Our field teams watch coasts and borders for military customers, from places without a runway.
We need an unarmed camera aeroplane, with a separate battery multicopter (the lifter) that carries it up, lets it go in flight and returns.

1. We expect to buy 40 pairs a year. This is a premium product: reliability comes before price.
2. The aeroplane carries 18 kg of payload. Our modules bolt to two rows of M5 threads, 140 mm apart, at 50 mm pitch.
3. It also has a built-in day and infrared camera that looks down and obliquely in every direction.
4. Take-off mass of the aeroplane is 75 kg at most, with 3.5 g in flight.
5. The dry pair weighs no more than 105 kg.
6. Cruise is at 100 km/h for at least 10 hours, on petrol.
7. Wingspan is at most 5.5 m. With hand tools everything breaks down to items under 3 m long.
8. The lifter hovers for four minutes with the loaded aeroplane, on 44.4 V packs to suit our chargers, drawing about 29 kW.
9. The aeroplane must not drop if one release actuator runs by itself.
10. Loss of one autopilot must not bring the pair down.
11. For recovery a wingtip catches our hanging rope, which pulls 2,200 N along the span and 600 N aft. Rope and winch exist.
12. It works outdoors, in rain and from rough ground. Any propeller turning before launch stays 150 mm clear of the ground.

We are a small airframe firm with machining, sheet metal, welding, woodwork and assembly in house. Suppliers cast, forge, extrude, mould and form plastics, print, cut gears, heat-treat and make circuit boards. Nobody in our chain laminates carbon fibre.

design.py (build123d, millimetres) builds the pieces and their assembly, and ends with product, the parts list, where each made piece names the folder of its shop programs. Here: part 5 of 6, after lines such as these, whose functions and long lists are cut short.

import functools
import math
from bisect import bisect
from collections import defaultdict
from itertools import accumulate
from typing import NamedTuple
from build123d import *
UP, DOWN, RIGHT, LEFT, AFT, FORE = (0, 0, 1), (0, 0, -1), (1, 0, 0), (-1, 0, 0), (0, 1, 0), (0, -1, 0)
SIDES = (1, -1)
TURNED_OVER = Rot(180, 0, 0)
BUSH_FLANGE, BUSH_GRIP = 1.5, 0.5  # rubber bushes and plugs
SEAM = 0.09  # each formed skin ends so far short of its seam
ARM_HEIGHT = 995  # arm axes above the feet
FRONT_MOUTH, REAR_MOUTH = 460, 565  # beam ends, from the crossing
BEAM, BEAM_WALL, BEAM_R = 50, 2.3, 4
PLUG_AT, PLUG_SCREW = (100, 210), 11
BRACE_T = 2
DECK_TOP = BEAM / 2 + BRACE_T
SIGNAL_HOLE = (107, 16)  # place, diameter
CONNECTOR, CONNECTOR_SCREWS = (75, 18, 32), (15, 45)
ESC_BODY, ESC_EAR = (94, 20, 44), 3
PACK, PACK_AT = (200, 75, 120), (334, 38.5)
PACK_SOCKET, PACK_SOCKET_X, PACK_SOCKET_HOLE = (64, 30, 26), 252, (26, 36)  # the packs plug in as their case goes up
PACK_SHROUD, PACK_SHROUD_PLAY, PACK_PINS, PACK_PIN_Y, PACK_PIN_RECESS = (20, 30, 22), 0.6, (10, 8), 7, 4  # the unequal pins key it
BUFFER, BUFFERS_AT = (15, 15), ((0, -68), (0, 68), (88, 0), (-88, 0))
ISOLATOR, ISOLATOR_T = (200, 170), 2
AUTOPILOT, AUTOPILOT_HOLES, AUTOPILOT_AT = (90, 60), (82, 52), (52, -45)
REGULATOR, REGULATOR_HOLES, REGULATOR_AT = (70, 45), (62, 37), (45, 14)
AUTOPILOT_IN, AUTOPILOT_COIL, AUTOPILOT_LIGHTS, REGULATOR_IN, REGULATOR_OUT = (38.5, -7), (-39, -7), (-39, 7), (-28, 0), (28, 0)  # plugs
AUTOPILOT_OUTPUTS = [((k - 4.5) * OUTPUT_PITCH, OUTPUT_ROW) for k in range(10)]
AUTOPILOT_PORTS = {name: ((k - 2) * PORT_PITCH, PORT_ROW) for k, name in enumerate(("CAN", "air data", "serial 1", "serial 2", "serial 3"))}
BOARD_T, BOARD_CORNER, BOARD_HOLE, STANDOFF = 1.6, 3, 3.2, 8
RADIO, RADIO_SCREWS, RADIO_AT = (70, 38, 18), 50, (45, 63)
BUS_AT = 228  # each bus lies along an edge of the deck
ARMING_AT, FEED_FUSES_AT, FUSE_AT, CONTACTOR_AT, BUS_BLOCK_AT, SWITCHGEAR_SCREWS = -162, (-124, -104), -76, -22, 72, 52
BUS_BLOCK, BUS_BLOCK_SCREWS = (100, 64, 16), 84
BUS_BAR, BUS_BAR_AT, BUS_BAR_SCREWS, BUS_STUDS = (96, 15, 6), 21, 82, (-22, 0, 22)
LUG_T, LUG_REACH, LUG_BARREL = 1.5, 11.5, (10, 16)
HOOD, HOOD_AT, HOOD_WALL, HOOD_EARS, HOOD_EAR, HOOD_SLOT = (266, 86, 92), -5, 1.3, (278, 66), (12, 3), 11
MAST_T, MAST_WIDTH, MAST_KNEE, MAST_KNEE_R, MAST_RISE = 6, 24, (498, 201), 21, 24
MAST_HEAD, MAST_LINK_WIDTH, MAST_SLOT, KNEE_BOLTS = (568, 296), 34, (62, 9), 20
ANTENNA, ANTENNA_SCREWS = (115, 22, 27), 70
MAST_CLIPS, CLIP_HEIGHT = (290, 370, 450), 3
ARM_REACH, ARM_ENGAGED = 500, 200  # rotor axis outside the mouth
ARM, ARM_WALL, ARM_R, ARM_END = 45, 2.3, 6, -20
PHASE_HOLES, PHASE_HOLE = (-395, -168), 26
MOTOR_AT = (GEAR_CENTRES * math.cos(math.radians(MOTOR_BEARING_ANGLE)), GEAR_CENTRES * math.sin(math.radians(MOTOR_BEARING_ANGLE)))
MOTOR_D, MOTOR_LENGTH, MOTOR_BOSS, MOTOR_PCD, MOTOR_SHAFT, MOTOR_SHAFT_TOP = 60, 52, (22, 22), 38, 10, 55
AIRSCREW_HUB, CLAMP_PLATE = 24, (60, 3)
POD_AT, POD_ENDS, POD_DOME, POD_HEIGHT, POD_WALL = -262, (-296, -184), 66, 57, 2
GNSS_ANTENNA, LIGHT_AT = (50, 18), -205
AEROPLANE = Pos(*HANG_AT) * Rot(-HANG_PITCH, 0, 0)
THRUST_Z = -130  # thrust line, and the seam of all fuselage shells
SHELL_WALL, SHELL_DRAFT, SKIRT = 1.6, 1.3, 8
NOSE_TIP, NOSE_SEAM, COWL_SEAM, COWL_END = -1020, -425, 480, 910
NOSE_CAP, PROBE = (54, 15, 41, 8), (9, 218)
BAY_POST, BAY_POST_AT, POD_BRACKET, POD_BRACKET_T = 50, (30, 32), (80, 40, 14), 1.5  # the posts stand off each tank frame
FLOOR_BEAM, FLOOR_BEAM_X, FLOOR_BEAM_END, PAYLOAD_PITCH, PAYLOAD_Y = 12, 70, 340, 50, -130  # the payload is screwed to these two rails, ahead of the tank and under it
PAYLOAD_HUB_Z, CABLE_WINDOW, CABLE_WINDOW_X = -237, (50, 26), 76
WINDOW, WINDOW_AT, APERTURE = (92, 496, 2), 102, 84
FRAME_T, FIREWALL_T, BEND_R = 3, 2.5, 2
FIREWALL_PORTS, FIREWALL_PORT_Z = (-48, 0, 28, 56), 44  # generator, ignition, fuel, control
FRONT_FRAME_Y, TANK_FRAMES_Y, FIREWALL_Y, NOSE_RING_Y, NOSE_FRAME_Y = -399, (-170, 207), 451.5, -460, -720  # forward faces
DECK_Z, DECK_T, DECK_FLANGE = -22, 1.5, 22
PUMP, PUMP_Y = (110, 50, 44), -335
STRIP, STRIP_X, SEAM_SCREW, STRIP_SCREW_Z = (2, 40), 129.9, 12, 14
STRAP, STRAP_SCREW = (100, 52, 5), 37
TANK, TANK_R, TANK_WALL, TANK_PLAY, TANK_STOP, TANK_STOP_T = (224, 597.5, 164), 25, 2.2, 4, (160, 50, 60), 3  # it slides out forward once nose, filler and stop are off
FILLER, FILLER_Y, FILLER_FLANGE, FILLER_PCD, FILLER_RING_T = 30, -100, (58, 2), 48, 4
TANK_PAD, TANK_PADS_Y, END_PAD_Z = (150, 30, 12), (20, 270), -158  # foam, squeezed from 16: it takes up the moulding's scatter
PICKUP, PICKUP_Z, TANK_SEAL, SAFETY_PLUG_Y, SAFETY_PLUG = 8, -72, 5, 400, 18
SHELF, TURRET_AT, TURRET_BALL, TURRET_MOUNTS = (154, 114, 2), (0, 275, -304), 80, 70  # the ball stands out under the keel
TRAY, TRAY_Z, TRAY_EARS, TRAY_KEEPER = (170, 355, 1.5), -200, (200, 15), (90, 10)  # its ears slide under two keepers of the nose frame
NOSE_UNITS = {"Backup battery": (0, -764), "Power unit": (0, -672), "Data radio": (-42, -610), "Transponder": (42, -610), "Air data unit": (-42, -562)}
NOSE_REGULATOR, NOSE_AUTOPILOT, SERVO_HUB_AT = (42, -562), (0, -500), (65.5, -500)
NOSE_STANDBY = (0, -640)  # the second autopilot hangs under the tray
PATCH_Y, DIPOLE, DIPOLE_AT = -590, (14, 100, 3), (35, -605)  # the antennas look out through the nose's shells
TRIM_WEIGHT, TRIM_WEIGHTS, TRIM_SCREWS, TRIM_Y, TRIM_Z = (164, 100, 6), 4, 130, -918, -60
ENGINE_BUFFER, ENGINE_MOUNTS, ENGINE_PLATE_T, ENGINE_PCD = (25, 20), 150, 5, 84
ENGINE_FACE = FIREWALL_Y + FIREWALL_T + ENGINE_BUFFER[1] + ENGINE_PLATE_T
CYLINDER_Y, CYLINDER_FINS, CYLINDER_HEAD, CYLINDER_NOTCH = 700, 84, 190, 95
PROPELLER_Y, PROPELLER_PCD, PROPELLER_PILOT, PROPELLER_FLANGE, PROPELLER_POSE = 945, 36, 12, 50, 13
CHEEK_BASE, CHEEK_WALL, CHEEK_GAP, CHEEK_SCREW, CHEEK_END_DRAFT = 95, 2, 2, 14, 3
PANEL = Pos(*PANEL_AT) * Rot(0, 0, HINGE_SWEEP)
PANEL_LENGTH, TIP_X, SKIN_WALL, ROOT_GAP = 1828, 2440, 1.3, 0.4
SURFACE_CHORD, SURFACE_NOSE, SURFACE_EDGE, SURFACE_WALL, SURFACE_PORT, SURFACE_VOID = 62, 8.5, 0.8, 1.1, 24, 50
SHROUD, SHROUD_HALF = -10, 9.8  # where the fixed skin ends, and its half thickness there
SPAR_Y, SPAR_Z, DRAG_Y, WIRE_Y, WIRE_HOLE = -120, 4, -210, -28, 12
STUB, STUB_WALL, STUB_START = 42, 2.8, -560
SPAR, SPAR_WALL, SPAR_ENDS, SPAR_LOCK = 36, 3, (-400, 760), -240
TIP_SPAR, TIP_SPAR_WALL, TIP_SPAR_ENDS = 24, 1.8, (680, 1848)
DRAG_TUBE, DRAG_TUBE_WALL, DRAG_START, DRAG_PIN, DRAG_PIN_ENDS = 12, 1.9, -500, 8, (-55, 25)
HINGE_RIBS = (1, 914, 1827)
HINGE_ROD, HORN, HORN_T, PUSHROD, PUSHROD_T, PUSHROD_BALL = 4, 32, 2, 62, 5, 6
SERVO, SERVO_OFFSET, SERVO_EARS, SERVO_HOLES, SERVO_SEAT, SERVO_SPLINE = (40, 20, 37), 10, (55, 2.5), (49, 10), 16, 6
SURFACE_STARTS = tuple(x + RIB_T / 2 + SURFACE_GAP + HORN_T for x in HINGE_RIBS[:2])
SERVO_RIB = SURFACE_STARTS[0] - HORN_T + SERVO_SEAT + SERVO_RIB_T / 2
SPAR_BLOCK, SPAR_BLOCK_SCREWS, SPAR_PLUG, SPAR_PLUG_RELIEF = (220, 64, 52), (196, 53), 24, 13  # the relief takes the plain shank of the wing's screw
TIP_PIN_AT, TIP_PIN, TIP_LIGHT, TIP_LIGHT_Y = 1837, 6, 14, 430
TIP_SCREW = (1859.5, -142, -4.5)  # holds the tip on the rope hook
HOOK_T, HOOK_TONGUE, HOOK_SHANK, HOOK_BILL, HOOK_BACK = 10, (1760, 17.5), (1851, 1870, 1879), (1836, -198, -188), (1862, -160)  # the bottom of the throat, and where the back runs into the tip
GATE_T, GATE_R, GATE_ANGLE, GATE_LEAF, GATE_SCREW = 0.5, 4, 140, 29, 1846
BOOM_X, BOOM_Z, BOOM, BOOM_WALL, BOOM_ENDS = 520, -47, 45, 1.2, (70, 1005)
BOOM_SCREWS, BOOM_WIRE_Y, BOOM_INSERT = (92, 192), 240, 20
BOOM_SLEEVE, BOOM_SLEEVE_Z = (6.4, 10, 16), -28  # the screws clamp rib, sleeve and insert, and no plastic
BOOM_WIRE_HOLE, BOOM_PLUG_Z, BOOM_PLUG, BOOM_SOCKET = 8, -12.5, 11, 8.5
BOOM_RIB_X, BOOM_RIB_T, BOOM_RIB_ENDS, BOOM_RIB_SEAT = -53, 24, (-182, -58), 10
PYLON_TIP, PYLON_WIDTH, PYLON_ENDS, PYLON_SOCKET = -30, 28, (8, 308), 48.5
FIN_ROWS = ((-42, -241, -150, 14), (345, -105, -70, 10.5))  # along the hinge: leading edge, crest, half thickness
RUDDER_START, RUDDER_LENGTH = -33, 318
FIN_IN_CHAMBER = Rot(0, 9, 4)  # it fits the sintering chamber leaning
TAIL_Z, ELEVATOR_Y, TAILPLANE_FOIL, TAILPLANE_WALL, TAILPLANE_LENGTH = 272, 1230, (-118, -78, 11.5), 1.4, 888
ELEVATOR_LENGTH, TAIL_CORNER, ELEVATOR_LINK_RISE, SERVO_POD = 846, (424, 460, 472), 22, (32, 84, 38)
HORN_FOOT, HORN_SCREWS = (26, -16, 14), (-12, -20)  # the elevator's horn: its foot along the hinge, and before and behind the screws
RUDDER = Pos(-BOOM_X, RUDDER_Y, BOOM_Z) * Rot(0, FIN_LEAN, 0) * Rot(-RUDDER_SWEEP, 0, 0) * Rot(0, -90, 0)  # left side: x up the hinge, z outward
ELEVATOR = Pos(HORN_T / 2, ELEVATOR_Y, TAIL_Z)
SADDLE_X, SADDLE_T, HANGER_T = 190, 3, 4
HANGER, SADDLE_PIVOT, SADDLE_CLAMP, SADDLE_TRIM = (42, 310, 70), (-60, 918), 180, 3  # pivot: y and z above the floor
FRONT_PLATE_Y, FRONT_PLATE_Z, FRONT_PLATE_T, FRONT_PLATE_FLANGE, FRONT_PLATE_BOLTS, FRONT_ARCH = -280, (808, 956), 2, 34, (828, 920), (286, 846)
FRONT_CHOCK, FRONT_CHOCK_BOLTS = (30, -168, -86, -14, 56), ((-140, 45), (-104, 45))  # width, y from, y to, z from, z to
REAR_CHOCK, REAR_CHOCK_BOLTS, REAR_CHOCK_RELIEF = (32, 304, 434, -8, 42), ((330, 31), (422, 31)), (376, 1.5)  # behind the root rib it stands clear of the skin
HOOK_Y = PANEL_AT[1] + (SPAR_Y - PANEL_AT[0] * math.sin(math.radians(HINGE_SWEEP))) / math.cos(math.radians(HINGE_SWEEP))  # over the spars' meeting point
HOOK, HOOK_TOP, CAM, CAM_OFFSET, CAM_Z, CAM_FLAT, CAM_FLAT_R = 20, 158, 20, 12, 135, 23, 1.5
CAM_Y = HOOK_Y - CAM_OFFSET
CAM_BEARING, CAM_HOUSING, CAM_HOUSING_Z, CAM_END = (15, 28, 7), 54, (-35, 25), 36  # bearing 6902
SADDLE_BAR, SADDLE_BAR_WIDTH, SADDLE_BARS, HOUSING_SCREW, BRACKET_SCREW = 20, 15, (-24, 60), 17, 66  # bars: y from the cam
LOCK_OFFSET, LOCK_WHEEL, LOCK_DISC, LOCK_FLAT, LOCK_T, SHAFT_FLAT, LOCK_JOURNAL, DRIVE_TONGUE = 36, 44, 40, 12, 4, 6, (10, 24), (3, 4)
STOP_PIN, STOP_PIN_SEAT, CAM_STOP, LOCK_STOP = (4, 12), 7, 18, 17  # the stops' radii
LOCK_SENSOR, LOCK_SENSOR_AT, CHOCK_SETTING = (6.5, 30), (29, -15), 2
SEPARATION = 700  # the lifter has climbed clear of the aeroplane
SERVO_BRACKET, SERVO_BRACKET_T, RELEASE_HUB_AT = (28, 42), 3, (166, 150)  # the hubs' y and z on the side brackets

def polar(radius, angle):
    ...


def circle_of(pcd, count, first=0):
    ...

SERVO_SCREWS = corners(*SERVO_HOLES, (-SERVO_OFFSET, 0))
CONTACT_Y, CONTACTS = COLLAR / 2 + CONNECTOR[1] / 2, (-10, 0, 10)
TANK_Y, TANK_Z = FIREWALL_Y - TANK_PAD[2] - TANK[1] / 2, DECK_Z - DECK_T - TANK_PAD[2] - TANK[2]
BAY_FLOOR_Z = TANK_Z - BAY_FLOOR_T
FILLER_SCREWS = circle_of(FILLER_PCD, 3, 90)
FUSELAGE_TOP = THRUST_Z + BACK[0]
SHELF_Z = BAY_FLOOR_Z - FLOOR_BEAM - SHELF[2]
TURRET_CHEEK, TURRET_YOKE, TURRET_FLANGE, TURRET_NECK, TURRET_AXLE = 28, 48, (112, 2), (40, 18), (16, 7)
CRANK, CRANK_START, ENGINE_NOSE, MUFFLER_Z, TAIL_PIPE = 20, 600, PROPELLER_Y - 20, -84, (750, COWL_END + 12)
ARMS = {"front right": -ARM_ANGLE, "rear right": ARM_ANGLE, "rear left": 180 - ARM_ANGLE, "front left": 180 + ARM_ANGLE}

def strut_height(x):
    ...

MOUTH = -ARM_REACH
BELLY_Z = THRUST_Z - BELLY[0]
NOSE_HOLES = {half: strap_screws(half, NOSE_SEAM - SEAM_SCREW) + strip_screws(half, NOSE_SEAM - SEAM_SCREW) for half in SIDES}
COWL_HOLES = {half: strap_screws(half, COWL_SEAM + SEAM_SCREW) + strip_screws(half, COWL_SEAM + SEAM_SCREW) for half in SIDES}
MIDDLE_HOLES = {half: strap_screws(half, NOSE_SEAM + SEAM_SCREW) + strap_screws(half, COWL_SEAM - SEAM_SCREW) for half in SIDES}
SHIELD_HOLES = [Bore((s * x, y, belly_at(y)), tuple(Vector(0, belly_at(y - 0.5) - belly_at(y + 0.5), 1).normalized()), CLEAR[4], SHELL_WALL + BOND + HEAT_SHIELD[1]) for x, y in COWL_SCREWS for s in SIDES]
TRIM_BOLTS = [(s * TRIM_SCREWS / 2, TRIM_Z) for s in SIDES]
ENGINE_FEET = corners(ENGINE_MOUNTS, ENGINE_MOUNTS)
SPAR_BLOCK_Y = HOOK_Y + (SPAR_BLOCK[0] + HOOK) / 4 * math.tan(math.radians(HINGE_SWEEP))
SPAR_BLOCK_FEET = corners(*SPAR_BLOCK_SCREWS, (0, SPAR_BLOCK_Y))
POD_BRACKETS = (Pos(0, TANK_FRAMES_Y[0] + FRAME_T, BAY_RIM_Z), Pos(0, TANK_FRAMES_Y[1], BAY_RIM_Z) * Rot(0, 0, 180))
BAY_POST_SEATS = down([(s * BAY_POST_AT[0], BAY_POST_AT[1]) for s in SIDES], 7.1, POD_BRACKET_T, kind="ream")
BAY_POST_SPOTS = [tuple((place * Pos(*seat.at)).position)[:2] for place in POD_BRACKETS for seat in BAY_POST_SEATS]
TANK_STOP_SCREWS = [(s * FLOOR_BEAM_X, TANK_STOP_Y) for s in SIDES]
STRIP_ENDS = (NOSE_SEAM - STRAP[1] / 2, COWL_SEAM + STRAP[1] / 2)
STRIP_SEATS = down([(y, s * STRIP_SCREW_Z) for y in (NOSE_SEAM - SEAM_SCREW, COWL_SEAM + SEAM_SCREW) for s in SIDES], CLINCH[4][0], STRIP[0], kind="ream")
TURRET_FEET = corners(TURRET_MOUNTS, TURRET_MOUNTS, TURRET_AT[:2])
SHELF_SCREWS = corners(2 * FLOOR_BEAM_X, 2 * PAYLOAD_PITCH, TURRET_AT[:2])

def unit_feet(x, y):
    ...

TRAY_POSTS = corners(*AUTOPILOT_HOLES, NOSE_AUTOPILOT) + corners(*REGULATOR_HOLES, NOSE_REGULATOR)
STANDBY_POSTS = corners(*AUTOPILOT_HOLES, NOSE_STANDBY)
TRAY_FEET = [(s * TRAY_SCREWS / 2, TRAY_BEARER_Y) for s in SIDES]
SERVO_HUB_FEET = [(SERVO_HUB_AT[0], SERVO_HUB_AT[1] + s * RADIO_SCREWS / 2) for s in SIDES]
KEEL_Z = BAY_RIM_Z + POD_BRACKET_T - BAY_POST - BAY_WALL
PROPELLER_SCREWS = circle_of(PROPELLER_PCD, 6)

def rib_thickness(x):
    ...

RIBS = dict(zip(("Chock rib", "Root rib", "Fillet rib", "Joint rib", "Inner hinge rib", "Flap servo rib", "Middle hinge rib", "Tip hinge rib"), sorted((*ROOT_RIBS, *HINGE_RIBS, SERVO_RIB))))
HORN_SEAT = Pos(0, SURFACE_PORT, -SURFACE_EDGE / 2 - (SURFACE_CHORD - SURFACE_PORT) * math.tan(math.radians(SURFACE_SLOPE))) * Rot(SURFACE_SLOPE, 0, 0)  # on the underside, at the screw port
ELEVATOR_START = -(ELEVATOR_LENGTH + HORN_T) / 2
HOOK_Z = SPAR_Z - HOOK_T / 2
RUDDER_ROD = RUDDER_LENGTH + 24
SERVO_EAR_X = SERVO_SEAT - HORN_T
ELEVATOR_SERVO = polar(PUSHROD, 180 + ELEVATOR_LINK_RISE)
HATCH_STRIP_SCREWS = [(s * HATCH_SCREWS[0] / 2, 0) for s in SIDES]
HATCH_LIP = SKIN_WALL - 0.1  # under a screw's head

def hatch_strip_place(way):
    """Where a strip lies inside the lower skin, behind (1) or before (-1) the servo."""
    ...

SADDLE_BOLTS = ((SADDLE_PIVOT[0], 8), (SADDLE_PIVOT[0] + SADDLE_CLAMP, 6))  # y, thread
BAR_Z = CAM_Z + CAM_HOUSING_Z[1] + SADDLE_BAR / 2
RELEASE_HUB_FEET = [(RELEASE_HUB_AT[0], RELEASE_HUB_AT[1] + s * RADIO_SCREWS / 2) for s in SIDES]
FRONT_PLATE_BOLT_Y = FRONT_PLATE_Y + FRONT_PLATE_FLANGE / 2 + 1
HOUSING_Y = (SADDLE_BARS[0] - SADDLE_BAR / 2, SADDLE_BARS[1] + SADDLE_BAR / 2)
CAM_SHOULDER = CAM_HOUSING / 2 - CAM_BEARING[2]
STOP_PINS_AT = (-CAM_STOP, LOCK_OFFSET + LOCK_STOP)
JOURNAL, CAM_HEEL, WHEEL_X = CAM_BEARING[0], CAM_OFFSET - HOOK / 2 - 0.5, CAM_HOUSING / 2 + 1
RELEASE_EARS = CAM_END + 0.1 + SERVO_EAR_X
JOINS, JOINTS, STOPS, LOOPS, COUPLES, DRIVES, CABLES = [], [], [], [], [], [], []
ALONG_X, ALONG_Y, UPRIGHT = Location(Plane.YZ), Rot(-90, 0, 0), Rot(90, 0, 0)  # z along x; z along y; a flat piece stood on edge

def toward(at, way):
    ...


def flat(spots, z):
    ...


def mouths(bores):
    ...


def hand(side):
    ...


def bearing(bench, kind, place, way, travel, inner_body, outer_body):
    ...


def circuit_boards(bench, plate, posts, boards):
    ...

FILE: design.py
# ---------------------------------------------------------------- saddle
def build_release(saddle):
    release = saddle.within(Pos(0, CAM_Y, CAM_Z))
    housing = release.fit("Cam housing", way=UP, travel=80)
    rings = [bearing(release, "Cam bearing", Pos(-CAM_HOUSING / 2, 0, 0) * ALONG_X, LEFT, 20, "release cam", saddle.body)]
    cam = release.fit("Release cam", ALONG_X, RIGHT, 80, body="release cam")
    rings.append(bearing(release, "Cam bearing", Pos(CAM_SHOULDER, 0, 0) * ALONG_X, RIGHT, 25, "release cam", saddle.body))
    JOINS.extend(join for inner, outer in rings for join in ([inner, cam, "press"], [outer, housing, "press"]))
    pins = release.fit_all("Stop pin", [toward((STOP_PIN_SEAT - CAM_HOUSING / 2, y, 0), LEFT) for y in STOP_PINS_AT], LEFT, 20, glue=[housing])
    release.fit("Lock sensor", Pos(-CAM_HOUSING / 2, *LOCK_SENSOR_AT) * ALONG_X, LEFT, 40, glue=[housing])  # the disc covers it only when the lock is open
    seat = Pos(-WHEEL_X - LOCK_T, 0, 0) * ALONG_X
    wheel = release.fit("Lock wheel", seat, LEFT, 20, glue=[cam], body="release cam")
    lock = release.within(Pos(0, LOCK_OFFSET, 0), "cam lock")
    shaft = lock.fit("Lock shaft", ALONG_X, LEFT, 40)
    disc = lock.fit("Lock disc", seat, LEFT, 20, glue=[shaft])
    STOPS.extend({"joint": joint, "at": at, "between": [piece, pin]} for joint, piece, pin in zip(("release cam", "cam lock"), (wheel, disc), pins) for at in (0, 90))
    release.hinge("release cam", saddle.body, (0, 0, 0), RIGHT, range=[0, 90], after={"cam lock": 90})
    lock.hinge("cam lock", saddle.body, (0, 0, 0), LEFT, range=[0, 90])
    release.fit_all("Saddle bar", [Pos(0, y, BAR_Z - CAM_Z) for y in SADDLE_BARS], UP, 40)
    top = CAM_HOUSING_Z[1] + SADDLE_BAR
    release.screws("Cap screw M6x30", [(s * HOUSING_SCREW, y, top) for y in SADDLE_BARS for s in SIDES], DOWN)
    for joint, frame in (("release cam", Location()), ("cam lock", Pos(0, LOCK_OFFSET, 0) * Rot(0, 0, 180))):
        there = release.within(frame)
        drive, ears = there.aside(), Location(Plane((RELEASE_EARS, 0, 0), x_dir=FORE, z_dir=LEFT))
        drive.fit("Servo bracket")
        servo = [drive.lay("Release servo", ears), drive.lay("Servo coupler", ears * Rot(0, 0, 90), joint)]
        drive.put(servo, LEFT, 50)
        drive.within(ears).screws("Cap screw M3x6", flat(SERVO_SCREWS, SERVO_EARS[1]), DOWN)
        there.mount(f"{joint} drive", drive, RIGHT, 30)
        there.screws("Cap screw M4x30", [(BRACKET_SCREW, y, top) for y in SADDLE_BARS], DOWN, SADDLE_BAR + SERVO_BRACKET_T)
        DRIVES.append({"joint": joint, "by": servo, "rated": 3, "peak": 5, "speed": 150})


def build_saddle(saddle):
    """The saddle is built up on the aeroplane's hook."""
    build_release(saddle)
    frame, level, brackets = saddle.aside(), saddle.aside(AEROPLANE.inverse()), []
    level.steps = frame.steps
    level.fit("Front plate")
    for side in SIDES:
        flank = frame.within(side=side)
        brackets.append(flank.fit("Side bracket", Pos(SADDLE_X, 0, 0) * ALONG_X, RIGHT, 30, thick=SADDLE_T))
        level.within(side=side).screws("Button screw M5x16", [(SADDLE_X + SADDLE_T, FRONT_PLATE_BOLT_Y, z) for z in FRONT_PLATE_BOLTS], LEFT, SADDLE_T + FRONT_PLATE_T)
        chock_copy = flank.fit(f"{hand(side)} front chock", way=LEFT, travel=40)
        flank.screws("Cap screw M5x45", [(SADDLE_X + SADDLE_T, y, z) for y, z in FRONT_CHOCK_BOLTS], LEFT, SADDLE_T + FRONT_CHOCK[0])
        flank.fit(f"{hand(side)} rear chock", way=RIGHT, travel=40)
        flank.screws("Cap screw M5x45", [(SADDLE_X + SADDLE_T + REAR_CHOCK[0], y, z) for y, z in REAR_CHOCK_BOLTS], LEFT, SADDLE_T + REAR_CHOCK[0])
    for side in SIDES:  # one hub for each servo, so that no single fault turns both
        flank = frame.within(side=side)
        flank.fit("Release hub", Location(Plane((SADDLE_X, *RELEASE_HUB_AT), x_dir=UP, z_dir=LEFT)), LEFT, 30)
        flank.screws("Button screw M4x10", [(SADDLE_X + SADDLE_T, y, z) for y, z in RELEASE_HUB_FEET], LEFT)
    saddle.mount("saddle frame", frame, UP, 220)
    for side in SIDES:
        saddle.within(side=side).screws("Button screw M6x16", [(SADDLE_X + SADDLE_T, CAM_Y + y, BAR_Z) for y in SADDLE_BARS], LEFT)
    JOINTS.append({"name": "separation", "type": "slide", "on": "aeroplane", "moves": "saddle", "at": saddle.point((0, HOOK_Y, CAM_Z)), "axis": saddle.way(UP), "range": [0, SEPARATION],
                   "after": {"cam lock": 90, "release cam": 90}, "comes_out": True, "holds_by": "load"})  # the cam holds the hook; once it has turned, weight and thrust part them
    STOPS.append({"joint": "separation", "at": 0, "between": [chock_copy, "Left upper root skin-1"]})
    return brackets[1]


def hang_saddle(main, bracket):
    (pivot_y, _), (clamp_y, _) = SADDLE_BOLTS
    for side in SIDES:
        flank, outside = main.within(side=side), SADDLE_X + SADDLE_T
        flank.screws("Button screw M8x20", [(outside, pivot_y, SADDLE_PIVOT[1])], LEFT, SADDLE_T + HANGER_T)
        washer = flank.fit("Washer", toward((outside, clamp_y, SADDLE_PIVOT[1]), RIGHT), RIGHT, 20)
        clamp, = flank.screws("Cap screw M6x20", [(outside + 1.6, clamp_y, SADDLE_PIVOT[1])], LEFT, SADDLE_T + HANGER_T + 1.6)
    main.hinge("saddle pitch", "saddle", (0, *SADDLE_PIVOT), RIGHT, moves=main.body, range=[-SADDLE_TRIM, SADDLE_TRIM], after={"cam lock": 90, "release cam": 90, "separation": SEPARATION}, holds_by=[washer, bracket])  # it is set while empty
    STOPS.extend({"joint": "saddle pitch", "at": s * SADDLE_TRIM, "between": [bracket, clamp]} for s in SIDES)


# ---------------------------------------------------------------- aeroplane
def fit_servo(bench, name, at=(-PUSHROD, 0), screw="Cap screw M3x6"):
    """In a control surface's axes: x along its hinge, from its horn."""
    ears = bench.within(Location(Plane((SERVO_EAR_X, *at), x_dir=AFT, z_dir=LEFT)))
    servo = [ears.lay("Control servo", even="y"), ears.lay("Servo arm", body=f"{name} servo")]
    ears.put(servo, UP, 50)
    ears.screws(screw, flat(SERVO_SCREWS, SERVO_EARS[1]), DOWN)
    return servo


def build_surface(bench, name, piece):
    surface = bench.aside(body=name)
    surface.fit(piece, even="z")
    surface.fit("Control horn", Pos(-HORN_T / 2, 0, 0), LEFT, 20)
    surface.screws("Button screw M4x10", [(-HORN_T, SURFACE_PORT, 0)], RIGHT)
    bench.mount(name, surface, AFT, 40)


def link_surface(bench, name, servo, travel, rise=0):
    y, z = polar(PUSHROD, 180 + rise)
    ends = {name: (0, -HORN), f"{name} servo": (y, z - HORN)}
    link = bench.lay("Pushrod", Pos(PUSHROD_T / 2, 0, -HORN) * Rot(rise, 0, 0), f"{name} pushrod")
    bench.put([link, *(bench.lay("Pushrod ball", Pos(0, *at) * ALONG_X, body) for body, at in ends.items())], DOWN, 30)
    for body, at in ends.items():
        bench.screws("Cap screw M3x12", [(PUSHROD_T, *at)], LEFT, PUSHROD_T + HORN_T, body)
    axis = (bench.side, 0, 0)
    bench.hinge(name, bench.body, (0, 0, 0), axis, range=[-travel, travel])
    bench.hinge(f"{name} servo", bench.body, (0, y, z), axis)
    bench.hinge(f"{name} pushrod", name, (0, 0, -HORN), axis)
    LOOPS.append({"between": [f"{name} pushrod", f"{name} servo"], "at": bench.point((0, y, z - HORN)), "axis": bench.way(axis)})
    DRIVES.append({"joint": name, "by": servo, "rated": 3, "peak": 5, "speed": 150})


def along_spar(x, y=SPAR_Y, z=SPAR_Z):
    return Pos(x, y, z) * ALONG_X


def fit_rib(bench, name, travel, glue):
    """A rib with the bush for its cables, whose flange looks away from the panel joint; there the cables part at a plug."""
    x = RIBS[name]
    way = LEFT if x < 0 else RIGHT
    copy = bench.fit(name, Pos(x, 0, 0), RIGHT, travel, glue=glue)
    piece, travel = {"Joint rib": ("Wing socket", 4), "Inner hinge rib": ("Wing plug", 18)}.get(name, ("Rib bush", 5))
    bench.fit(piece, toward((x + way[0] * rib_thickness(x) / 2, WIRE_Y, 0), way), way, travel, press=[copy])
    return copy


def build_wing_root(plane, side, joiner, back):
    root = plane.within(PANEL, side=side)
    stub = root.fit("Spar stub", along_spar(STUB_START), RIGHT, 200, glue=[joiner, back])
    drag = root.fit("Drag tube", along_spar(DRAG_START, DRAG_Y, 0), RIGHT, 100, glue=[back])
    ribs = [fit_rib(root, name, 20 - x, [stub, drag]) for name, x in RIBS.items() if x < BOOM_RIB_X]
    ribs.append(root.fit(f"{hand(side)} boom rib", Pos(BOOM_RIB_X, 0, 0), RIGHT, 80, glue=[stub]))
    ribs.append(fit_rib(root, "Joint rib", 20, [stub, drag]))
    lower = root.fit(f"{hand(side)} lower root skin", way=(0.03, 0, -1), travel=60, glue=ribs)
    plane.within(side=side).fit("Boom socket", Pos(BOOM_X, BOOM_WIRE_Y, BOOM_PLUG_Z), UP, 30, glue=[lower])
    root.fit(f"{hand(side)} upper root skin", way=UP, travel=70, glue=[*ribs, lower])
    plane.within(side=side).fit(f"{hand(side)} blister", way=DOWN, travel=30, glue=[lower])


def build_wing_panel(plane, side):
    panel = plane.aside(PANEL, side=side)
    names = [f"{hand(side).lower()} {surface}" for surface in ("flap", "aileron")]
    spar = panel.fit("Main spar", along_spar(SPAR_ENDS[0]))
    panel.fit("Spar plug", along_spar(SPAR_LOCK - SPAR_PLUG / 2), LEFT, SPAR_LOCK - SPAR_ENDS[0] + SPAR_PLUG, glue=[spar])
    reducer = panel.fit("Spar reducer", along_spar(TIP_SPAR_ENDS[0]), RIGHT, 90, glue=[spar])
    tip_spar = panel.fit("Tip spar", along_spar(TIP_SPAR_ENDS[0]), RIGHT, 90, glue=[reducer])
    ribs, servos = {}, []
    for name, x in ((name, x) for name, x in RIBS.items() if x > 0):
        rib_bench = panel.aside() if x == SERVO_RIB else panel
        ribs[x] = fit_rib(rib_bench, name, TIP_SPAR_ENDS[1] + 30 - x, [spar if x < SPAR_ENDS[1] else tip_spar])
        if x == SERVO_RIB:
            servos.append(fit_servo(rib_bench.within(Pos(SURFACE_STARTS[0], 0, 0)), names[0]))
            panel.mount(f"{hand(side)} {name.lower()}", rib_bench, RIGHT, TIP_SPAR_ENDS[1] + 30 - x)
    panel.fit("Drag pin", along_spar(DRAG_PIN_ENDS[0], DRAG_Y, 0), LEFT, 40, glue=[copy for x, copy in ribs.items() if x < DRAG_PIN_ENDS[1]])
    webs = [panel.fit("Rear spar", Pos((a + b) / 2, SHROUD, 0) * UPRIGHT, AFT, 30, glue=[copy for x, copy in ribs.items() if a <= x <= b]) for a, b in zip(HINGE_RIBS, HINGE_RIBS[1:])]
    cores = [panel.fit(f"{hand(side)} {name} core", way=way, travel=60, glue=spars) for name, way, spars in (("nose", FORE, [spar, tip_spar]), ("flap", UP, [spar]), ("aileron", UP, [tip_spar]))]
    lower = panel.fit(f"{hand(side)} lower wing skin", way=DOWN, travel=60, glue=[*ribs.values(), *webs, *cores])
    for way in SIDES:  # they pass under the spar
        strip = panel.lay("Hatch strip", hatch_strip_place(way))
        panel.put([strip], path=panel.path((30, (0, -way, 0.25)), (60, UP)))
        JOINS.append([strip, lower, "glue"])
    panel.fit(f"{hand(side)} upper wing skin", way=UP, travel=60, glue=[*ribs.values(), *webs, *cores, lower])
    hatch = panel.aside()
    hatch.fit(f"{hand(side)} servo hatch")
    servos.append(fit_servo(hatch.within(Pos(SURFACE_STARTS[1], 0, 0)), names[1], screw="Tapping screw 2.9x9.5"))
    panel.mount(f"{hand(side)} servo hatch", hatch, DOWN, 40)
    for way in SIDES:
        panel.within(hatch_strip_place(way)).screws("Button screw M3x5", flat(HATCH_STRIP_SCREWS, -HATCH_LIP), UP)
    for name, x in zip(names, SURFACE_STARTS):
        build_surface(panel.within(Pos(x, 0, 0)), name, "Wing flap")
    panel.fit("Wing hinge rod", Pos(SEAM, 0, 0) * ALONG_X, LEFT, PANEL_LENGTH + 10)  # shut in between the joint rib and the tip
    for name, x, servo in zip(names, SURFACE_STARTS, servos):
        link_surface(panel.within(Pos(x, 0, 0)), name, servo, 20)
    hook = panel.aside(Pos(0, 0, HOOK_Z))
    hook_copy = hook.fit("Rope hook", thick=HOOK_T)
    hook.fit("Hook gate", way=UP, travel=20, thick=HOOK_T)
    hook.screws("Button screw M3x8", [(GATE_SCREW, HOOK_BILL[1] - GATE_T, HOOK_T / 2)], AFT)
    panel.mount(f"{hand(side)} rope hook", hook, RIGHT, 110)
    panel.fit("Hook pin", Pos(TIP_PIN_AT, SPAR_Y, SPAR_Z - TIP_SPAR / 2), UP, TIP_SPAR + 5, press=[hook_copy])
    tip = panel.fit(f"{hand(side)} wing tip", PANEL.inverse(), RIGHT, 90)
    panel.screws("Button screw M4x12", [TIP_SCREW], UP, travel=24)
    panel.within(PANEL.inverse()).fit("Position light", toward((TIP_X, TIP_LIGHT_Y, 0), RIGHT), RIGHT, 20, glue=[tip])
    root = plane.within(PANEL, side=side)
    root.mount(f"{hand(side)} wing", panel, RIGHT, 20 - SPAR_ENDS[0])
    root.screws("Cap screw M8x45", [(SPAR_LOCK, SPAR_Y, SPAR_Z + STUB / 2)], DOWN)

def build_tail(plane):
    tail = plane.aside()
    span = tail.within(Pos(0, ELEVATOR_Y, TAIL_Z))
    tailplane, elevator = span.fit("Tailplane"), tail.within(ELEVATOR)
    pod = elevator.aside()
    JOINS.append([pod.fit("Servo pod"), tailplane, "glue"])
    servo = fit_servo(pod, "elevator", ELEVATOR_SERVO, "Tapping screw 2.9x9.5")
    elevator.mount("servo pod", pod, DOWN, 40)
    surface = elevator.aside(body="elevator")
    horn = surface.within(HORN_SEAT)
    horn.fit("Elevator horn", way=DOWN, travel=20, glue=[surface.fit("Elevator", Pos(ELEVATOR_START, 0, 0))])
    horn.screws("Button screw M3x12", [(x, 0, -HORN_T) for x in HORN_SCREWS], UP)
    elevator.mount("elevator", surface, AFT, 40)
    fins = []
    for side in SIDES:
        name, fin = f"{hand(side).lower()} rudder", tail.aside(RUDDER, side=-side)
        fins.append(fin.fit(f"{hand(side)} fin", FIN_IN_CHAMBER.inverse()))
        hinge = fin.within(Pos(RUDDER_START, 0, 0))
        rudder_servo = fit_servo(hinge, name, screw="Tapping screw 2.9x9.5")
        build_surface(hinge, name, "Rudder")
        fin.fit("Rudder hinge rod", Pos(FIN_ROWS[0][0], 0, 0) * ALONG_X, LEFT, RUDDER_ROD + 10, glue=fins[-1:])
        link_surface(hinge, name, rudder_servo, 25)
        tail.mount(f"{hand(side)} fin", fin, (side, 0, 0), 40)
        JOINS.append([fins[-1], tailplane, "glue"])
    span.fit("Elevator hinge rod", Pos(-TAIL_CORNER[1], 0, 0) * ALONG_X, LEFT, 2 * TAIL_CORNER[1] + 30, glue=fins)
    link_surface(elevator, "elevator", servo, 25, ELEVATOR_LINK_RISE)
    for side, fin in zip(SIDES, fins):
        boom = tail.aside(Pos(BOOM_X, 0, BOOM_Z), side=side)
        tube_copy = boom.fit("Tail boom", Pos(0, BOOM_ENDS[0], 0) * ALONG_Y * Rot(0, 0, 180))
        for y in reversed(BOOM_SCREWS):
            boom.fit("Boom insert", Pos(0, y - BOOM_INSERT / 2, 0) * ALONG_Y * Rot(0, 0, 180), FORE, y - BOOM_ENDS[0] + BOOM_INSERT, glue=[tube_copy])
        pylon = boom.fit(f"{hand(side)} pylon", Pos(-BOOM_X, 0, -BOOM_Z), FORE, PYLON_ENDS[1], glue=[tube_copy])
        boom.fit_all("Boom sleeve", [Pos(0, y, BOOM_SLEEVE_Z - BOOM_Z) for y in BOOM_SCREWS], UP, 25, glue=[pylon])
        boom.fit("Boom plug", Pos(0, BOOM_WIRE_Y, BOOM_PLUG_Z - BOOM_Z), UP, 20, glue=[pylon])
        tail.mount(f"{hand(side)} boom", boom, FORE, 80)
        JOINS.append([tube_copy, fin, "glue"])
    plane.mount("tail", tail, DOWN, 80)
    for side in SIDES:
        plane.within(side=side).screws("Cap screw M6x50", [(BOOM_X, y, BOOM_RIB_SEAT) for y in BOOM_SCREWS], DOWN)


def frame_at(y, thick=FRAME_T):
    return Pos(0, y + thick, 0) * UPRIGHT


def build_turret(plane):
    shelf = plane.aside(Pos(0, 0, SHELF_Z))
    shelf.fit("Turret shelf")
    shelf.fit_all("Rubber mount", [Pos(x, y, -BUFFER[1]) for x, y in TURRET_FEET], DOWN, 20)
    shelf.screws("Button screw M4x6", flat(TURRET_FEET, SHELF[2]), DOWN)
    turret = shelf.within(Pos(*TURRET_AT) * Pos(0, 0, -SHELF_Z))
    base, yoke, ball = turret.lay("Turret base"), turret.lay("Turret yoke", body="turret pan"), turret.lay("Turret ball", body="turret tilt")
    turret.put([base, yoke, ball], DOWN, 30)
    shelf.screws("Button screw M4x6", flat(TURRET_FEET, -BUFFER[1] - TURRET_FLANGE[1]), UP)
    turret.hinge("turret pan", plane.body, (0, 0, TURRET_YOKE + TURRET_NECK[1] / 2), UP)
    turret.hinge("turret tilt", "turret pan", (0, 0, 0), RIGHT, range=[-60, 60])
    DRIVES.extend([{"joint": "turret pan", "by": [base, yoke], "rated": 0.4, "peak": 1, "speed": 90}, {"joint": "turret tilt", "by": [yoke, ball], "rated": 0.3, "peak": 0.8, "speed": 90}])
    plane.mount("turret shelf", shelf, DOWN, 100)
    plane.screws("Button screw M5x12", flat(SHELF_SCREWS, SHELF_Z), UP)


def build_tank(plane, floor):
    """It goes in, and comes out again, through the front frame."""
    cell, top, front = plane.aside(), TANK_Z + TANK[2], TANK_Y - TANK[1] / 2
    tank = cell.fit("Fuel tank", Pos(0, TANK_Y, TANK_Z))
    filler_seal = cell.fit("Filler seal", Pos(0, FILLER_Y, top), UP, 10, press=[tank])
    pickup_seal = cell.fit("Pickup seal", toward((0, front, PICKUP_Z), FORE), FORE, 10, press=[tank])
    cell.fit("Fuel pickup", toward((0, front - BUSH_FLANGE, PICKUP_Z), FORE), FORE, 30, press=[pickup_seal])
    plane.mount("tank", cell, FORE, FIREWALL_Y - STRIP_ENDS[0])
    JOINS.append([tank, floor, "rests"])  # frames and foam pads shut it in
    stop = plane.aside()
    stop.fit("Tank pad", Pos(0, TANK_FRAMES_Y[0], END_PAD_Z) * ALONG_Y, AFT, 20, glue=[stop.fit("Tank stop")])
    plane.mount("tank stop", stop, FORE, TANK_FRAMES_Y[0] - STRIP_ENDS[0] + 20)
    plane.screws("Cap screw M5x12", flat(TANK_STOP_SCREWS, BAY_FLOOR_Z + TANK_STOP_T), DOWN)
    return filler_seal


def build_fuel_system(plane, filler_seal):
    plane.fit("Fuel filler", Pos(0, FILLER_Y, TANK_Z + TANK[2] + BUSH_FLANGE), UP, 140, press=[filler_seal])
    plane.screws("Button screw M3x8", [(x, FILLER_Y + y, FUSELAGE_TOP + FILLER_FLANGE[1]) for x, y in FILLER_SCREWS], DOWN)
    plane.put([plane.lay("Fuel pump", Pos(0, PUMP_Y, DECK_Z))], path=plane.path((20, UP), (170, FORE)))
    plane.screws("Button screw M4x8", flat(unit_feet(0, PUMP_Y), DECK_Z - DECK_T), UP)


def build_engine(plane):
    line = plane.within(Pos(0, 0, THRUST_Z))
    back = FIREWALL_Y + FIREWALL_T
    line.fit_all("Engine mount", [Pos(x, back, z) * ALONG_Y for x, z in ENGINE_FEET], AFT, 60)
    line.screws("Cap screw M6x8", [(x, FIREWALL_Y, z) for x, z in ENGINE_FEET], AFT)
    module = line.aside()
    engine = [module.lay("Engine"), module.lay("Crankshaft", body="propeller")]
    module.put(engine)
    module.fit("Engine plate", Pos(0, ENGINE_FACE, 0) * UPRIGHT, FORE, 20)
    module.screws("Cap screw M6x16", [(x, ENGINE_FACE - ENGINE_PLATE_T, z) for x, z in circle_of(ENGINE_PCD, 4)], AFT)
    line.mount("engine", module, AFT, 60)
    line.screws("Cap screw M6x10", [(x, ENGINE_FACE, z) for x, z in ENGINE_FEET], FORE)
    line.hinge("propeller", plane.body, (0, ENGINE_NOSE, 0), FORE)
    DRIVES.append({"joint": "propeller", "by": engine, "rated": 8, "peak": 9, "speed": 42000})


def shell_screws(bench, holes):
    for at, way, *_ in holes:
        bench.screws("Button screw M4x8", [at], way)


def build_nose(plane):
    nose = plane.aside()
    lower = nose.fit("Lower nose shell")
    nose.fit("Inlet scoop", way=UP, travel=140, glue=[lower])
    frames = [nose.fit(piece, frame_at(y), UP, 200, glue=[lower]) for piece, y in (("Trim frame", TRIM_Y), ("Nose frame", NOSE_FRAME_Y), ("Nose ring", NOSE_RING_Y))]
    nose.fit("Tray bearer", Pos(0, 0, TRAY_Z), AFT, 40, glue=frames[-1:])
    nose.fit_all("Clinch nut M6", [toward((x, TRIM_Y, z), FORE) for x, z in TRIM_BOLTS], FORE, 10, press=frames[:1])
    nose.fit_all("Dipole antenna", [Pos(s * DIPOLE_AT[0], DIPOLE_AT[1], BELLY_Z + SHELL_WALL) for s in SIDES], UP, 400, glue=[lower])
    tray = nose.aside(Pos(0, 0, TRAY_Z))
    plate = tray.fit("Avionics tray")
    circuit_boards(tray, plate, TRAY_POSTS, [("Autopilot board", Pos(*NOSE_AUTOPILOT, 0)), ("Regulator board", Pos(*NOSE_REGULATOR, 0))])
    under, posts = tray.within(Pos(0, 0, TRAY[2]) * TURNED_OVER), [(x, -y) for x, y in STANDBY_POSTS]
    under.fit_all("Board standoff", [Pos(x, y, 0) for x, y in posts], DOWN, STANDOFF + 2, press=[plate])
    for piece, at in NOSE_UNITS.items():
        tray.fit(piece, Pos(*at, TRAY[2]), UP, 80)
        tray.screws("Button screw M4x8", flat(unit_feet(*at), 0), UP)
    tray.fit("Servo hub", Pos(*SERVO_HUB_AT, TRAY[2]) * Rot(0, 0, 90), UP, 80)
    tray.screws("Button screw M4x8", flat(SERVO_HUB_FEET, 0), UP)
    under.fit("Autopilot board", Pos(NOSE_STANDBY[0], -NOSE_STANDBY[1], STANDOFF), UP, 30)  # last, as it covers some of the units' screws
    under.screws("Button screw M3x8", flat(posts, STANDOFF + BOARD_T), DOWN)
    nose.mount("avionics tray", tray, path=nose.path((10, AFT), (20, UP), (400, AFT)))
    nose.screws("Button screw M4x8", flat(TRAY_FEET, TRAY_Z + TRAY[2]), DOWN)
    roof = nose.aside()
    upper = roof.fit("Upper nose shell", glue=[*frames, lower])
    roof.fit("Patch antenna", Pos(0, PATCH_Y, FUSELAGE_TOP - SHELL_WALL - GNSS_ANTENNA[1]), DOWN, 240, glue=[upper])
    nose.mount("upper nose", roof, UP, 240)
    for k in range(TRIM_WEIGHTS):
        nose.fit("Trim weight", frame_at(TRIM_Y + FRAME_T + k * TRIM_WEIGHT[2], TRIM_WEIGHT[2]), AFT, NOSE_SEAM - TRIM_Y)
    nose.screws("Cap screw M6x35", [(x, TRIM_Y + FRAME_T + TRIM_WEIGHTS * TRIM_WEIGHT[2], z) for x, z in TRIM_BOLTS], FORE)
    cap = nose.fit("Nose cap", toward((0, NOSE_TIP, THRUST_Z), FORE), FORE, 20, glue=[lower, upper])
    nose.fit("Pitot probe", toward((0, NOSE_TIP - NOSE_CAP[1], THRUST_Z), FORE), FORE, 40, glue=[cap])
    plane.mount("nose", nose, FORE, 50)
    shell_screws(plane, NOSE_HOLES[1] + NOSE_HOLES[-1])


def build_aeroplane(main):
    plane = main.aside(AEROPLANE, "aeroplane")
    deck = plane.fit("Deck")
    joiner = plane.aside()
    block_copy = joiner.fit("Spar block")
    joiner.fit("Launch hook", Pos(0, HOOK_Y, 0), UP, 70)
    joiner.screws("Cap screw M6x75", [(0, SPAR_BLOCK_Y - SPAR_BLOCK[1] / 2, SPAR_Z)], AFT, SPAR_BLOCK[1])
    plane.mount("spar block", joiner, UP, 40)
    plane.screws("Button screw M5x12", flat(SPAR_BLOCK_FEET, DECK_Z - DECK_T), UP)
    frames = [plane.fit("Front frame", frame_at(FRONT_FRAME_Y), FORE, 30, glue=[deck]), *(plane.fit("Tank frame", frame_at(y), DOWN, 40, glue=[deck]) for y in TANK_FRAMES_Y)]
    plane.fit_all("Tank pad", [Pos(0, y, TANK_Z + TANK[2]) for y in TANK_PADS_Y], DOWN, 260, glue=[deck])
    rails = plane.fit_all("Floor beam", [Pos(s * FLOOR_BEAM_X, 0, 0) for s in SIDES], FORE, FLOOR_BEAM_END - FRONT_FRAME_Y + 10, glue=frames)
    floor = plane.fit("Bay floor", way=AFT, travel=FIREWALL_Y - TANK_FRAMES_Y[0] + 10, glue=[*rails, *frames[1:]])
    for k, (place, frame) in enumerate(zip(POD_BRACKETS, frames[1:]), 1):
        hanger = plane.aside(place)
        hanger.fit_all("Bay standoff", [Pos(*at) * TURNED_OVER for at in mouths(BAY_POST_SEATS)], UP, BAY_POST + 5, press=[hanger.fit("Pod bracket", glue=[frame])])
        plane.mount(f"pod bracket {k}", hanger, DOWN, 40)
    wall = plane.aside()
    frames.append(wall.fit("Firewall", frame_at(FIREWALL_Y, FIREWALL_T), glue=[deck]))
    wall.fit_all("Rib bush", [toward((x, FIREWALL_Y, FIREWALL_PORT_Z), FORE) for x in FIREWALL_PORTS], FORE, 10, press=frames[-1:])
    wall.fit("Tank pad", Pos(0, FIREWALL_Y, END_PAD_Z) * UPRIGHT, FORE, 20, glue=frames[-1:])
    plane.mount("firewall", wall, AFT, 80)
    strips = []
    for side in SIDES:
        strip = plane.aside(Pos(STRIP_X - STRIP[0], 0, THRUST_Z) * ALONG_X, side=side)
        strips.append(strip.fit("Seam strip", glue=frames, thick=STRIP[0]))
        strip.fit_all("Clinch nut M4", [Pos(x, y, 0) * TURNED_OVER for x, y, _ in mouths(STRIP_SEATS)], DOWN, 10, press=strips[-1:])
        plane.within(side=side).mount(f"{hand(side)} seam strip", strip, RIGHT, 20)
    for y, frame in ((NOSE_SEAM, frames[0]), (COWL_SEAM, frames[-1])):
        plane.fit_all("Seam strap", [Pos(0, y, z) for z in (FUSELAGE_TOP - SHELL_WALL - STRAP[2], BELLY_Z + SHELL_WALL)], (0, y, 0), 60, glue=[frame])
    build_engine(plane)
    plane.fit("Payload hub", Pos(0, TANK_FRAMES_Y[0], PAYLOAD_HUB_Z) * UPRIGHT, DOWN, 80)
    plane.screws("Button screw M4x8", [(x, TANK_FRAMES_Y[0] + FRAME_T, z) for x, z in unit_feet(0, PAYLOAD_HUB_Z)], FORE)
    plane.fit("Lower middle shell", way=DOWN, travel=200, glue=[*frames, *strips])
    filler_seal = build_tank(plane, floor)
    roof = plane.aside()
    back = roof.fit("Upper middle shell", glue=[*frames, *strips, deck])
    roof.fit("Filler ring", Pos(0, FILLER_Y, FUSELAGE_TOP - SHELL_WALL - FILLER_RING_T), DOWN, 220, glue=[back])
    plane.mount("upper shell", roof, UP, 300)
    shell_screws(plane, MIDDLE_HOLES[1] + MIDDLE_HOLES[-1])
    build_fuel_system(plane, filler_seal)
    build_turret(plane)
    belly = plane.aside()
    belly.fit("Belly window", Pos(0, 0, KEEL_Z - WINDOW[2]), DOWN, 20, glue=[belly.fit("Belly pod")])
    plane.mount("belly pod", belly, DOWN, 100)
    plane.screws("Button screw M4x10", flat(BAY_POST_SPOTS, KEEL_Z - WINDOW[2]), UP)
    plane.fit("Safety plug", Pos(0, SAFETY_PLUG_Y, FUSELAGE_TOP), UP, 40, glue=[back])
    cowl = plane.aside()
    cowl.fit("Heat shield", way=UP, travel=180, glue=[cowl.fit("Lower cowl")])
    for at, way, _, grip, _ in SHIELD_HOLES:
        cowl.screws("Button screw M4x12", [at], way, grip)
    plane.mount("lower cowl", cowl, DOWN, 200)
    plane.fit("Upper cowl", way=UP, travel=240)
    shell_screws(plane, COWL_HOLES[1] + COWL_HOLES[-1])
    for side in SIDES:
        flank = plane.within(Pos(0, 0, THRUST_Z), side=side)
        flank.fit("Engine cheek", way=RIGHT, travel=110, even="z")
        flank.screws("Button screw M4x10", [(CYLINDER_HEAD + 4, CYLINDER_Y, s * CHEEK_SCREW) for s in SIDES], LEFT)
    hub = plane.within(Pos(0, PROPELLER_Y, THRUST_Z) * UPRIGHT * Rot(0, 0, PROPELLER_POSE), "propeller")
    hub.fit("Propeller", Pos(0, 0, -AIRSCREW_HUB / 2), DOWN, 40)
    hub.fit("Propeller clamp plate", Pos(0, 0, -AIRSCREW_HUB - CLAMP_PLATE[1]), DOWN, 20)
    hub.screws("Cap screw M5x40", flat(PROPELLER_SCREWS, -AIRSCREW_HUB - CLAMP_PLATE[1]), UP)
    build_nose(plane)
    for side in SIDES:
        build_wing_root(plane, side, block_copy, back)
        build_wing_panel(plane, side)
    build_tail(plane)
    bracket = build_saddle(plane.within(body="saddle"))
    main.mount("aeroplane", plane, DOWN, 100)
    hang_saddle(main, bracket)


# ---------------------------------------------------------------- wiring
RED, BLACK_LEAD, SIGNAL, HOSE = "red silicone", "black silicone", "grey plastic", "yellow fluorosilicone"


def wire(d, finish, *stretches):
    """A cable along straight runs with eased corners; each stretch is a bench and its points."""
    route = [(bench.body, Vector(bench.point(at))) for bench, *points in stretches for at in points]
    through = []
    for k, ((body, a), (next_body, b)) in enumerate(zip(route, route[1:])):
        way, ease = (b - a).normalized(), min(4 * d, (0.45 if 0 < k < len(route) - 2 else 0.9) * (b - a).length)
        for owner, at in ((body, a + way * ease * (k > 0)), (next_body, b - way * ease * (k < len(route) - 2))):
            through.append([owner, [round(v, 1) for v in at], [round(v, 3) for v in way]])
    CABLES.append({"d": d, "finish": finish, "through": through})


def plug_on(board, plug, z):
    return board[0] + plug[0], board[1] + plug[1], z


def terminal(x, s, high, shift=0):
    """The top of a stud on the switchgear."""
    return x, BUS_AT + 10 * s + shift, high + 8


def lug(stud, pole, side):
    """The mouth of one of the two lugs under a screw of a bus bar."""
    return BUS_BLOCK_AT + BUS_STUDS[stud], BUS_AT + pole * BUS_BAR_AT + side * LUG_REACH, BUS_BLOCK[2] + BUS_BAR[2] + LUG_BARREL[1] + LUG_T * (side < 0)


def wire_bus(deck, level, sign):
    """One bus, seen with its switchgear at +y: two packs in by 25 mm2, four controllers out by 10 mm2."""
    above = lambda at, z: (*at[:2], z)
    socket_top, lane = BRACE_T + PACK_SOCKET[2] + 4 - 2 * DECK_TOP, BUS_AT - HOOD[1] / 2 - 12
    for s in SIDES:
        for finish, end, shift, low, high in ((RED, terminal(ARMING_AT, 1, 30, 4 * s), s * PACK_PIN_Y, 18, 68), (BLACK_LEAD, lug(0, 1, s), -s * PACK_PIN_Y, 7, 73 + 5 * s)):
            start = (s * PACK_SOCKET_X, PACK_AT[1] + shift, socket_top)
            wire(9.5, finish, (deck, start, above(start, low), (s * 225, lane, low), (end[0] + 36 * s, lane, low), (end[0], lane - 8, 42), (end[0], lane - 8, high), above(end, high), end))
        for a, b, high in ((terminal(ARMING_AT, -1, 30), terminal(FUSE_AT, -1, 20), 70), (terminal(FUSE_AT, 1, 20), terminal(CONTACTOR_AT, 1, 46), 79), (terminal(CONTACTOR_AT, -1, 46), lug(0, -1, s), 79)):
            wire(9.5, RED, (deck, a, above(a, high + 5 * s), above(b, high + 5 * s), b))  # two leads, one over the other
    for angle in ARMS.values():
        beam = level.within(Rot(0, 0, angle))
        for finish, pole in ((RED, -1), (BLACK_LEAD, 1)):
            end = (PLUG_AT[0] + 30 + 6 * pole, sign * (BEAM / 2 + ESC_BODY[1]), 12)
            x, y, _ = (deck.frame.inverse() * beam.frame * Pos(*end)).position
            a, b = math.copysign(1, x), math.copysign(1, y)
            side_bay = abs(x) > abs(y)
            drop = (a * (196 + 6 * pole), b * (44 + 8 * sign)) if side_bay else (a * (22 + 5 * pole), b * (151 + 7 * b))
            high, start = 69 + 7 * pole + 3.5 * b, lug(1 + (a > 0), pole, b)
            way_round = [(a * (146 + 4 * pole), 158, high)] * (side_bay or b < 0) + [(a * (146 + 4 * pole), -30 if side_bay else drop[1], high)] * (b < 0)
            wire(6.5, finish, (deck, start, above(start, high), (start[0], 158, high), *way_round, (*drop, high), (*drop, 12 - DECK_TOP)), (beam, end))


def wire_lifter(hub):
    deck = hub.within(Pos(0, 0, DECK_TOP))
    boards = BUFFER[1] + STANDOFF + BOARD_T
    on_pilot = lambda sign, plug: plug_on((sign * AUTOPILOT_AT[0], AUTOPILOT_AT[1]), plug, boards)
    outputs = {sign: iter(AUTOPILOT_OUTPUTS) for sign in SIDES}
    saddle = hub.within(Pos(0, 0, -ARM_HEIGHT) * AEROPLANE, "saddle")
    release_hub = lambda z: (SADDLE_X - RADIO[2] - 4, RELEASE_HUB_AT[0], RELEASE_HUB_AT[1] + z)
    to_release = lambda side, z: (saddle.within(side=side), (110, RELEASE_HUB_AT[0] + 40, RELEASE_HUB_AT[1] + 50 + z), (130, *release_hub(z)[1:]), release_hub(z))
    inside = BUS_AT - HOOD[1] / 2 + 4.3  # the small leads leave the hood through the deck's window
    for angle, sign in ((0, 1), (180, -1)):
        half = deck.within(Rot(0, 0, angle))
        wire_bus(half, hub, sign)
        feed, output = (plug_on((sign * REGULATOR_AT[0], REGULATOR_AT[1]), at, boards) for at in (REGULATOR_IN, REGULATOR_OUT))
        supply, can, port = (on_pilot(sign, at) for at in (AUTOPILOT_IN, AUTOPILOT_PORTS["CAN"], AUTOPILOT_PORTS["serial 2"]))
        tap, minus = terminal(FUSE_AT, -1, 20), lug(1, 1, -1)  # the controls are fed behind the arming plug and ahead of the contactor
        for x in FEED_FUSES_AT:
            wire(3, RED, (half, tap, (*tap[:2], 44), (x, tap[1], 44), terminal(x, -1, 12)))
        from_fuse = lambda k, x: (half, terminal(FEED_FUSES_AT[k], 1, 12), (FEED_FUSES_AT[k], BUS_AT + 10, 34 + 4 * k), (FEED_FUSES_AT[k], inside, 34 + 4 * k), (x, inside, 34 + 4 * k), (x, inside, -22))
        from_minus = lambda x: (half, minus, (*minus[:2], 50), (minus[0], inside, 50), (x, inside, 50), (x, inside, -22))
        for finish, start, x in ((RED, from_fuse(0, 8), 8), (BLACK_LEAD, from_minus(12), 12)):
            wire(3, finish, start, (half, (x, 100, -22), (x, 100, 48)), (deck, (*feed[:2], 48), feed))
        for side, lane in ((1, 18), (-1, 26)):  # each release hub has both supplies
            for finish, start, x, z in ((RED, from_fuse(1, lane), lane, 6), (BLACK_LEAD, from_minus(lane + 4), lane + 4, 9)):
                wire(3, finish, start, (half, (x, inside - 30, -80)), to_release(side, sign * z))
        coil = lambda x: [(CONTACTOR_AT + x, inside + 4, 30), (CONTACTOR_AT + x, BUS_AT - 21, 30)]
        wire(2, RED, (half, *from_fuse(1, 0)[1:4], *coil(-6)))
        wire(2, BLACK_LEAD, (half, *from_minus(0)[1:4], (CONTACTOR_AT + 6, inside, 50), *coil(6)))
        for board in SIDES:
            enable = on_pilot(board, AUTOPILOT_COIL)
            wire(2, SIGNAL, (deck, enable, (*enable[:2], 50)), (half, (2 * board - 8, 100, 50), (2 * board - 8, 100, -22), (2 * board - 8, inside, -22), (2 * board - 8, inside, 18), *coil(2 * board)))
        wire(3, RED, (deck, output, (*output[:2], 45), (*supply[:2], 45), supply))
        wire(3, SIGNAL, (deck, port, (*port[:2], 52), (sign * RADIO_AT[0], RADIO_AT[1] - 24, 52), (sign * RADIO_AT[0], RADIO_AT[1], BUFFER[1] + ISOLATOR_T + RADIO[2] + 4)))
        wire(3, SIGNAL, (deck, can, (*can[:2], 48), (sign * 20, 100, 48), (sign * 20, 100, -80)), to_release(sign, sign * 3))  # one CAN line from board to board, by way of both release hubs
        flank = deck.within(side=sign)
        wire(3, BLACK_LEAD, (flank, (RADIO_AT[0], RADIO_AT[1], BUFFER[1] + ISOLATOR_T + RADIO[2] + 4), (RADIO_AT[0] + 20, RADIO_AT[1] - 10, 50), (SIGNAL_HOLE[0], 3, 44), (SIGNAL_HOLE[0], 3, -22), (180, 34, -22), (180, 34, 30)),
             (hub.within(side=sign), *((x, MAST_T / 2 + CLIP_HEIGHT, strut_height(x)) for x in (MAST_CLIPS[0] - 45, MAST_CLIPS[-1] + 20)), (MAST_KNEE[0], 16, MAST_KNEE[1] + 8), (MAST_HEAD[0] - 30, 0, MAST_HEAD[1] - 40), (MAST_HEAD[0] - 30, -20, MAST_HEAD[1] - 36), (MAST_HEAD[0] - 30, -20, MAST_HEAD[1] - ANTENNA[2] / 2)))
    release, back = saddle.within(Pos(0, CAM_Y, CAM_Z)), RELEASE_EARS + SERVO[2] - 10
    from_release = lambda side, z: (saddle.within(side=side), release_hub(z), (140, *release_hub(z)[1:]))
    wire(3, SIGNAL, from_release(1, 0), (saddle.within(side=-1), (140, *release_hub(0)[1:]), release_hub(0)))
    wire(3, SIGNAL, from_release(1, -9), (release, (back + 30, 0, 0), (back, 0, 0)))
    wire(3, SIGNAL, from_release(-1, 3), (release, (-back - 30, HOUSING_Y[1] + 20, 0), (-back - 30, LOCK_OFFSET, 0), (-back, LOCK_OFFSET, 0)))
    wire(3, SIGNAL, from_release(1, -3), (release, (back + 20, LOCK_SENSOR_AT[0], -30), (40, LOCK_SENSOR_AT[0], -30), (32, *LOCK_SENSOR_AT), (LOCK_SENSOR[1] - CAM_HOUSING / 2, *LOCK_SENSOR_AT)))
    for name, angle in ARMS.items():
        mouth = FRONT_MOUTH if name.startswith("front") else REAR_MOUTH
        for roll in (0, 180):
            beam = hub.within(Rot(0, 0, angle) * Rot(roll, 0, 0))
            arm = beam.within(Pos(mouth + ARM_REACH, 0, 0))
            inner, outer = PHASE_HOLES
            for z in CONTACTS:  # three phases of 10 mm2
                wire(6.5, BLACK_LEAD, (beam, (sum(PLUG_AT) / 2 + ESC_BODY[0] / 2, BEAM / 2 + 14, z), (280, CONTACT_Y, z), (mouth - CONNECTOR[0], CONTACT_Y, z)))
                close = 0.65 * z
                wire(6.5, BLACK_LEAD, (arm, (MOUTH + 28, CONTACT_Y, z), (inner - 22, CONTACT_Y + 2, close - 1), (inner + 12, 8, close - 1), (outer - 12, 8, close), (outer + 24, 46, close),
                                     (-110, MOTOR_AT[1] + close, 18.5), (MOTOR_AT[0] - MOTOR_D / 2 + 2, MOTOR_AT[1] + close, 18.5)))
            x, y, _ = (hub.frame.inverse() * beam.frame * Pos(PLUG_AT[0] + 20, BEAM / 2 + ESC_BODY[1], 0)).position
            a, b = math.copysign(1, x), math.copysign(1, y)
            drop = (a * SIGNAL_HOLE[0], 3 * b) if abs(x) > abs(y) else (a * 30, b * 100)
            for plug in (on_pilot(board, next(outputs[board])) for board in SIDES):  # each board pulses every controller
                wire(2, SIGNAL, (deck, plug, (*plug[:2], 46), (*drop, 46), (*drop, -DECK_TOP), (0.9 * x, y, -DECK_TOP) if abs(x) < abs(y) else (x, 0.7 * y, -DECK_TOP), (x, y, -DECK_TOP)))
            end = LIGHT_AT if roll else POD_AT if name.startswith("front") else None
            if not end:
                continue
            plug = on_pilot(a, AUTOPILOT_LIGHTS if roll else AUTOPILOT_PORTS["serial 1"])
            wire(3, SIGNAL, (deck, plug, (*plug[:2], 42), (*drop, 42), (*drop, -DECK_TOP - 12)), (beam, (PLUG_AT[0] + 25, 62, 0), (280, 62, 0), (mouth - CONNECTOR[0] - 30, CONTACT_Y + 5, 5), (mouth - CONNECTOR[0], CONTACT_Y + 5, 5)))
            wire(2, SIGNAL, (arm, (MOUTH + 28, CONTACT_Y, 14), (inner - 22, CONTACT_Y + 2, 8), (inner + 12, 8, 8), (end - 30, 0, 8), (end, 0, 8), (end, 0, ARM / 2)))
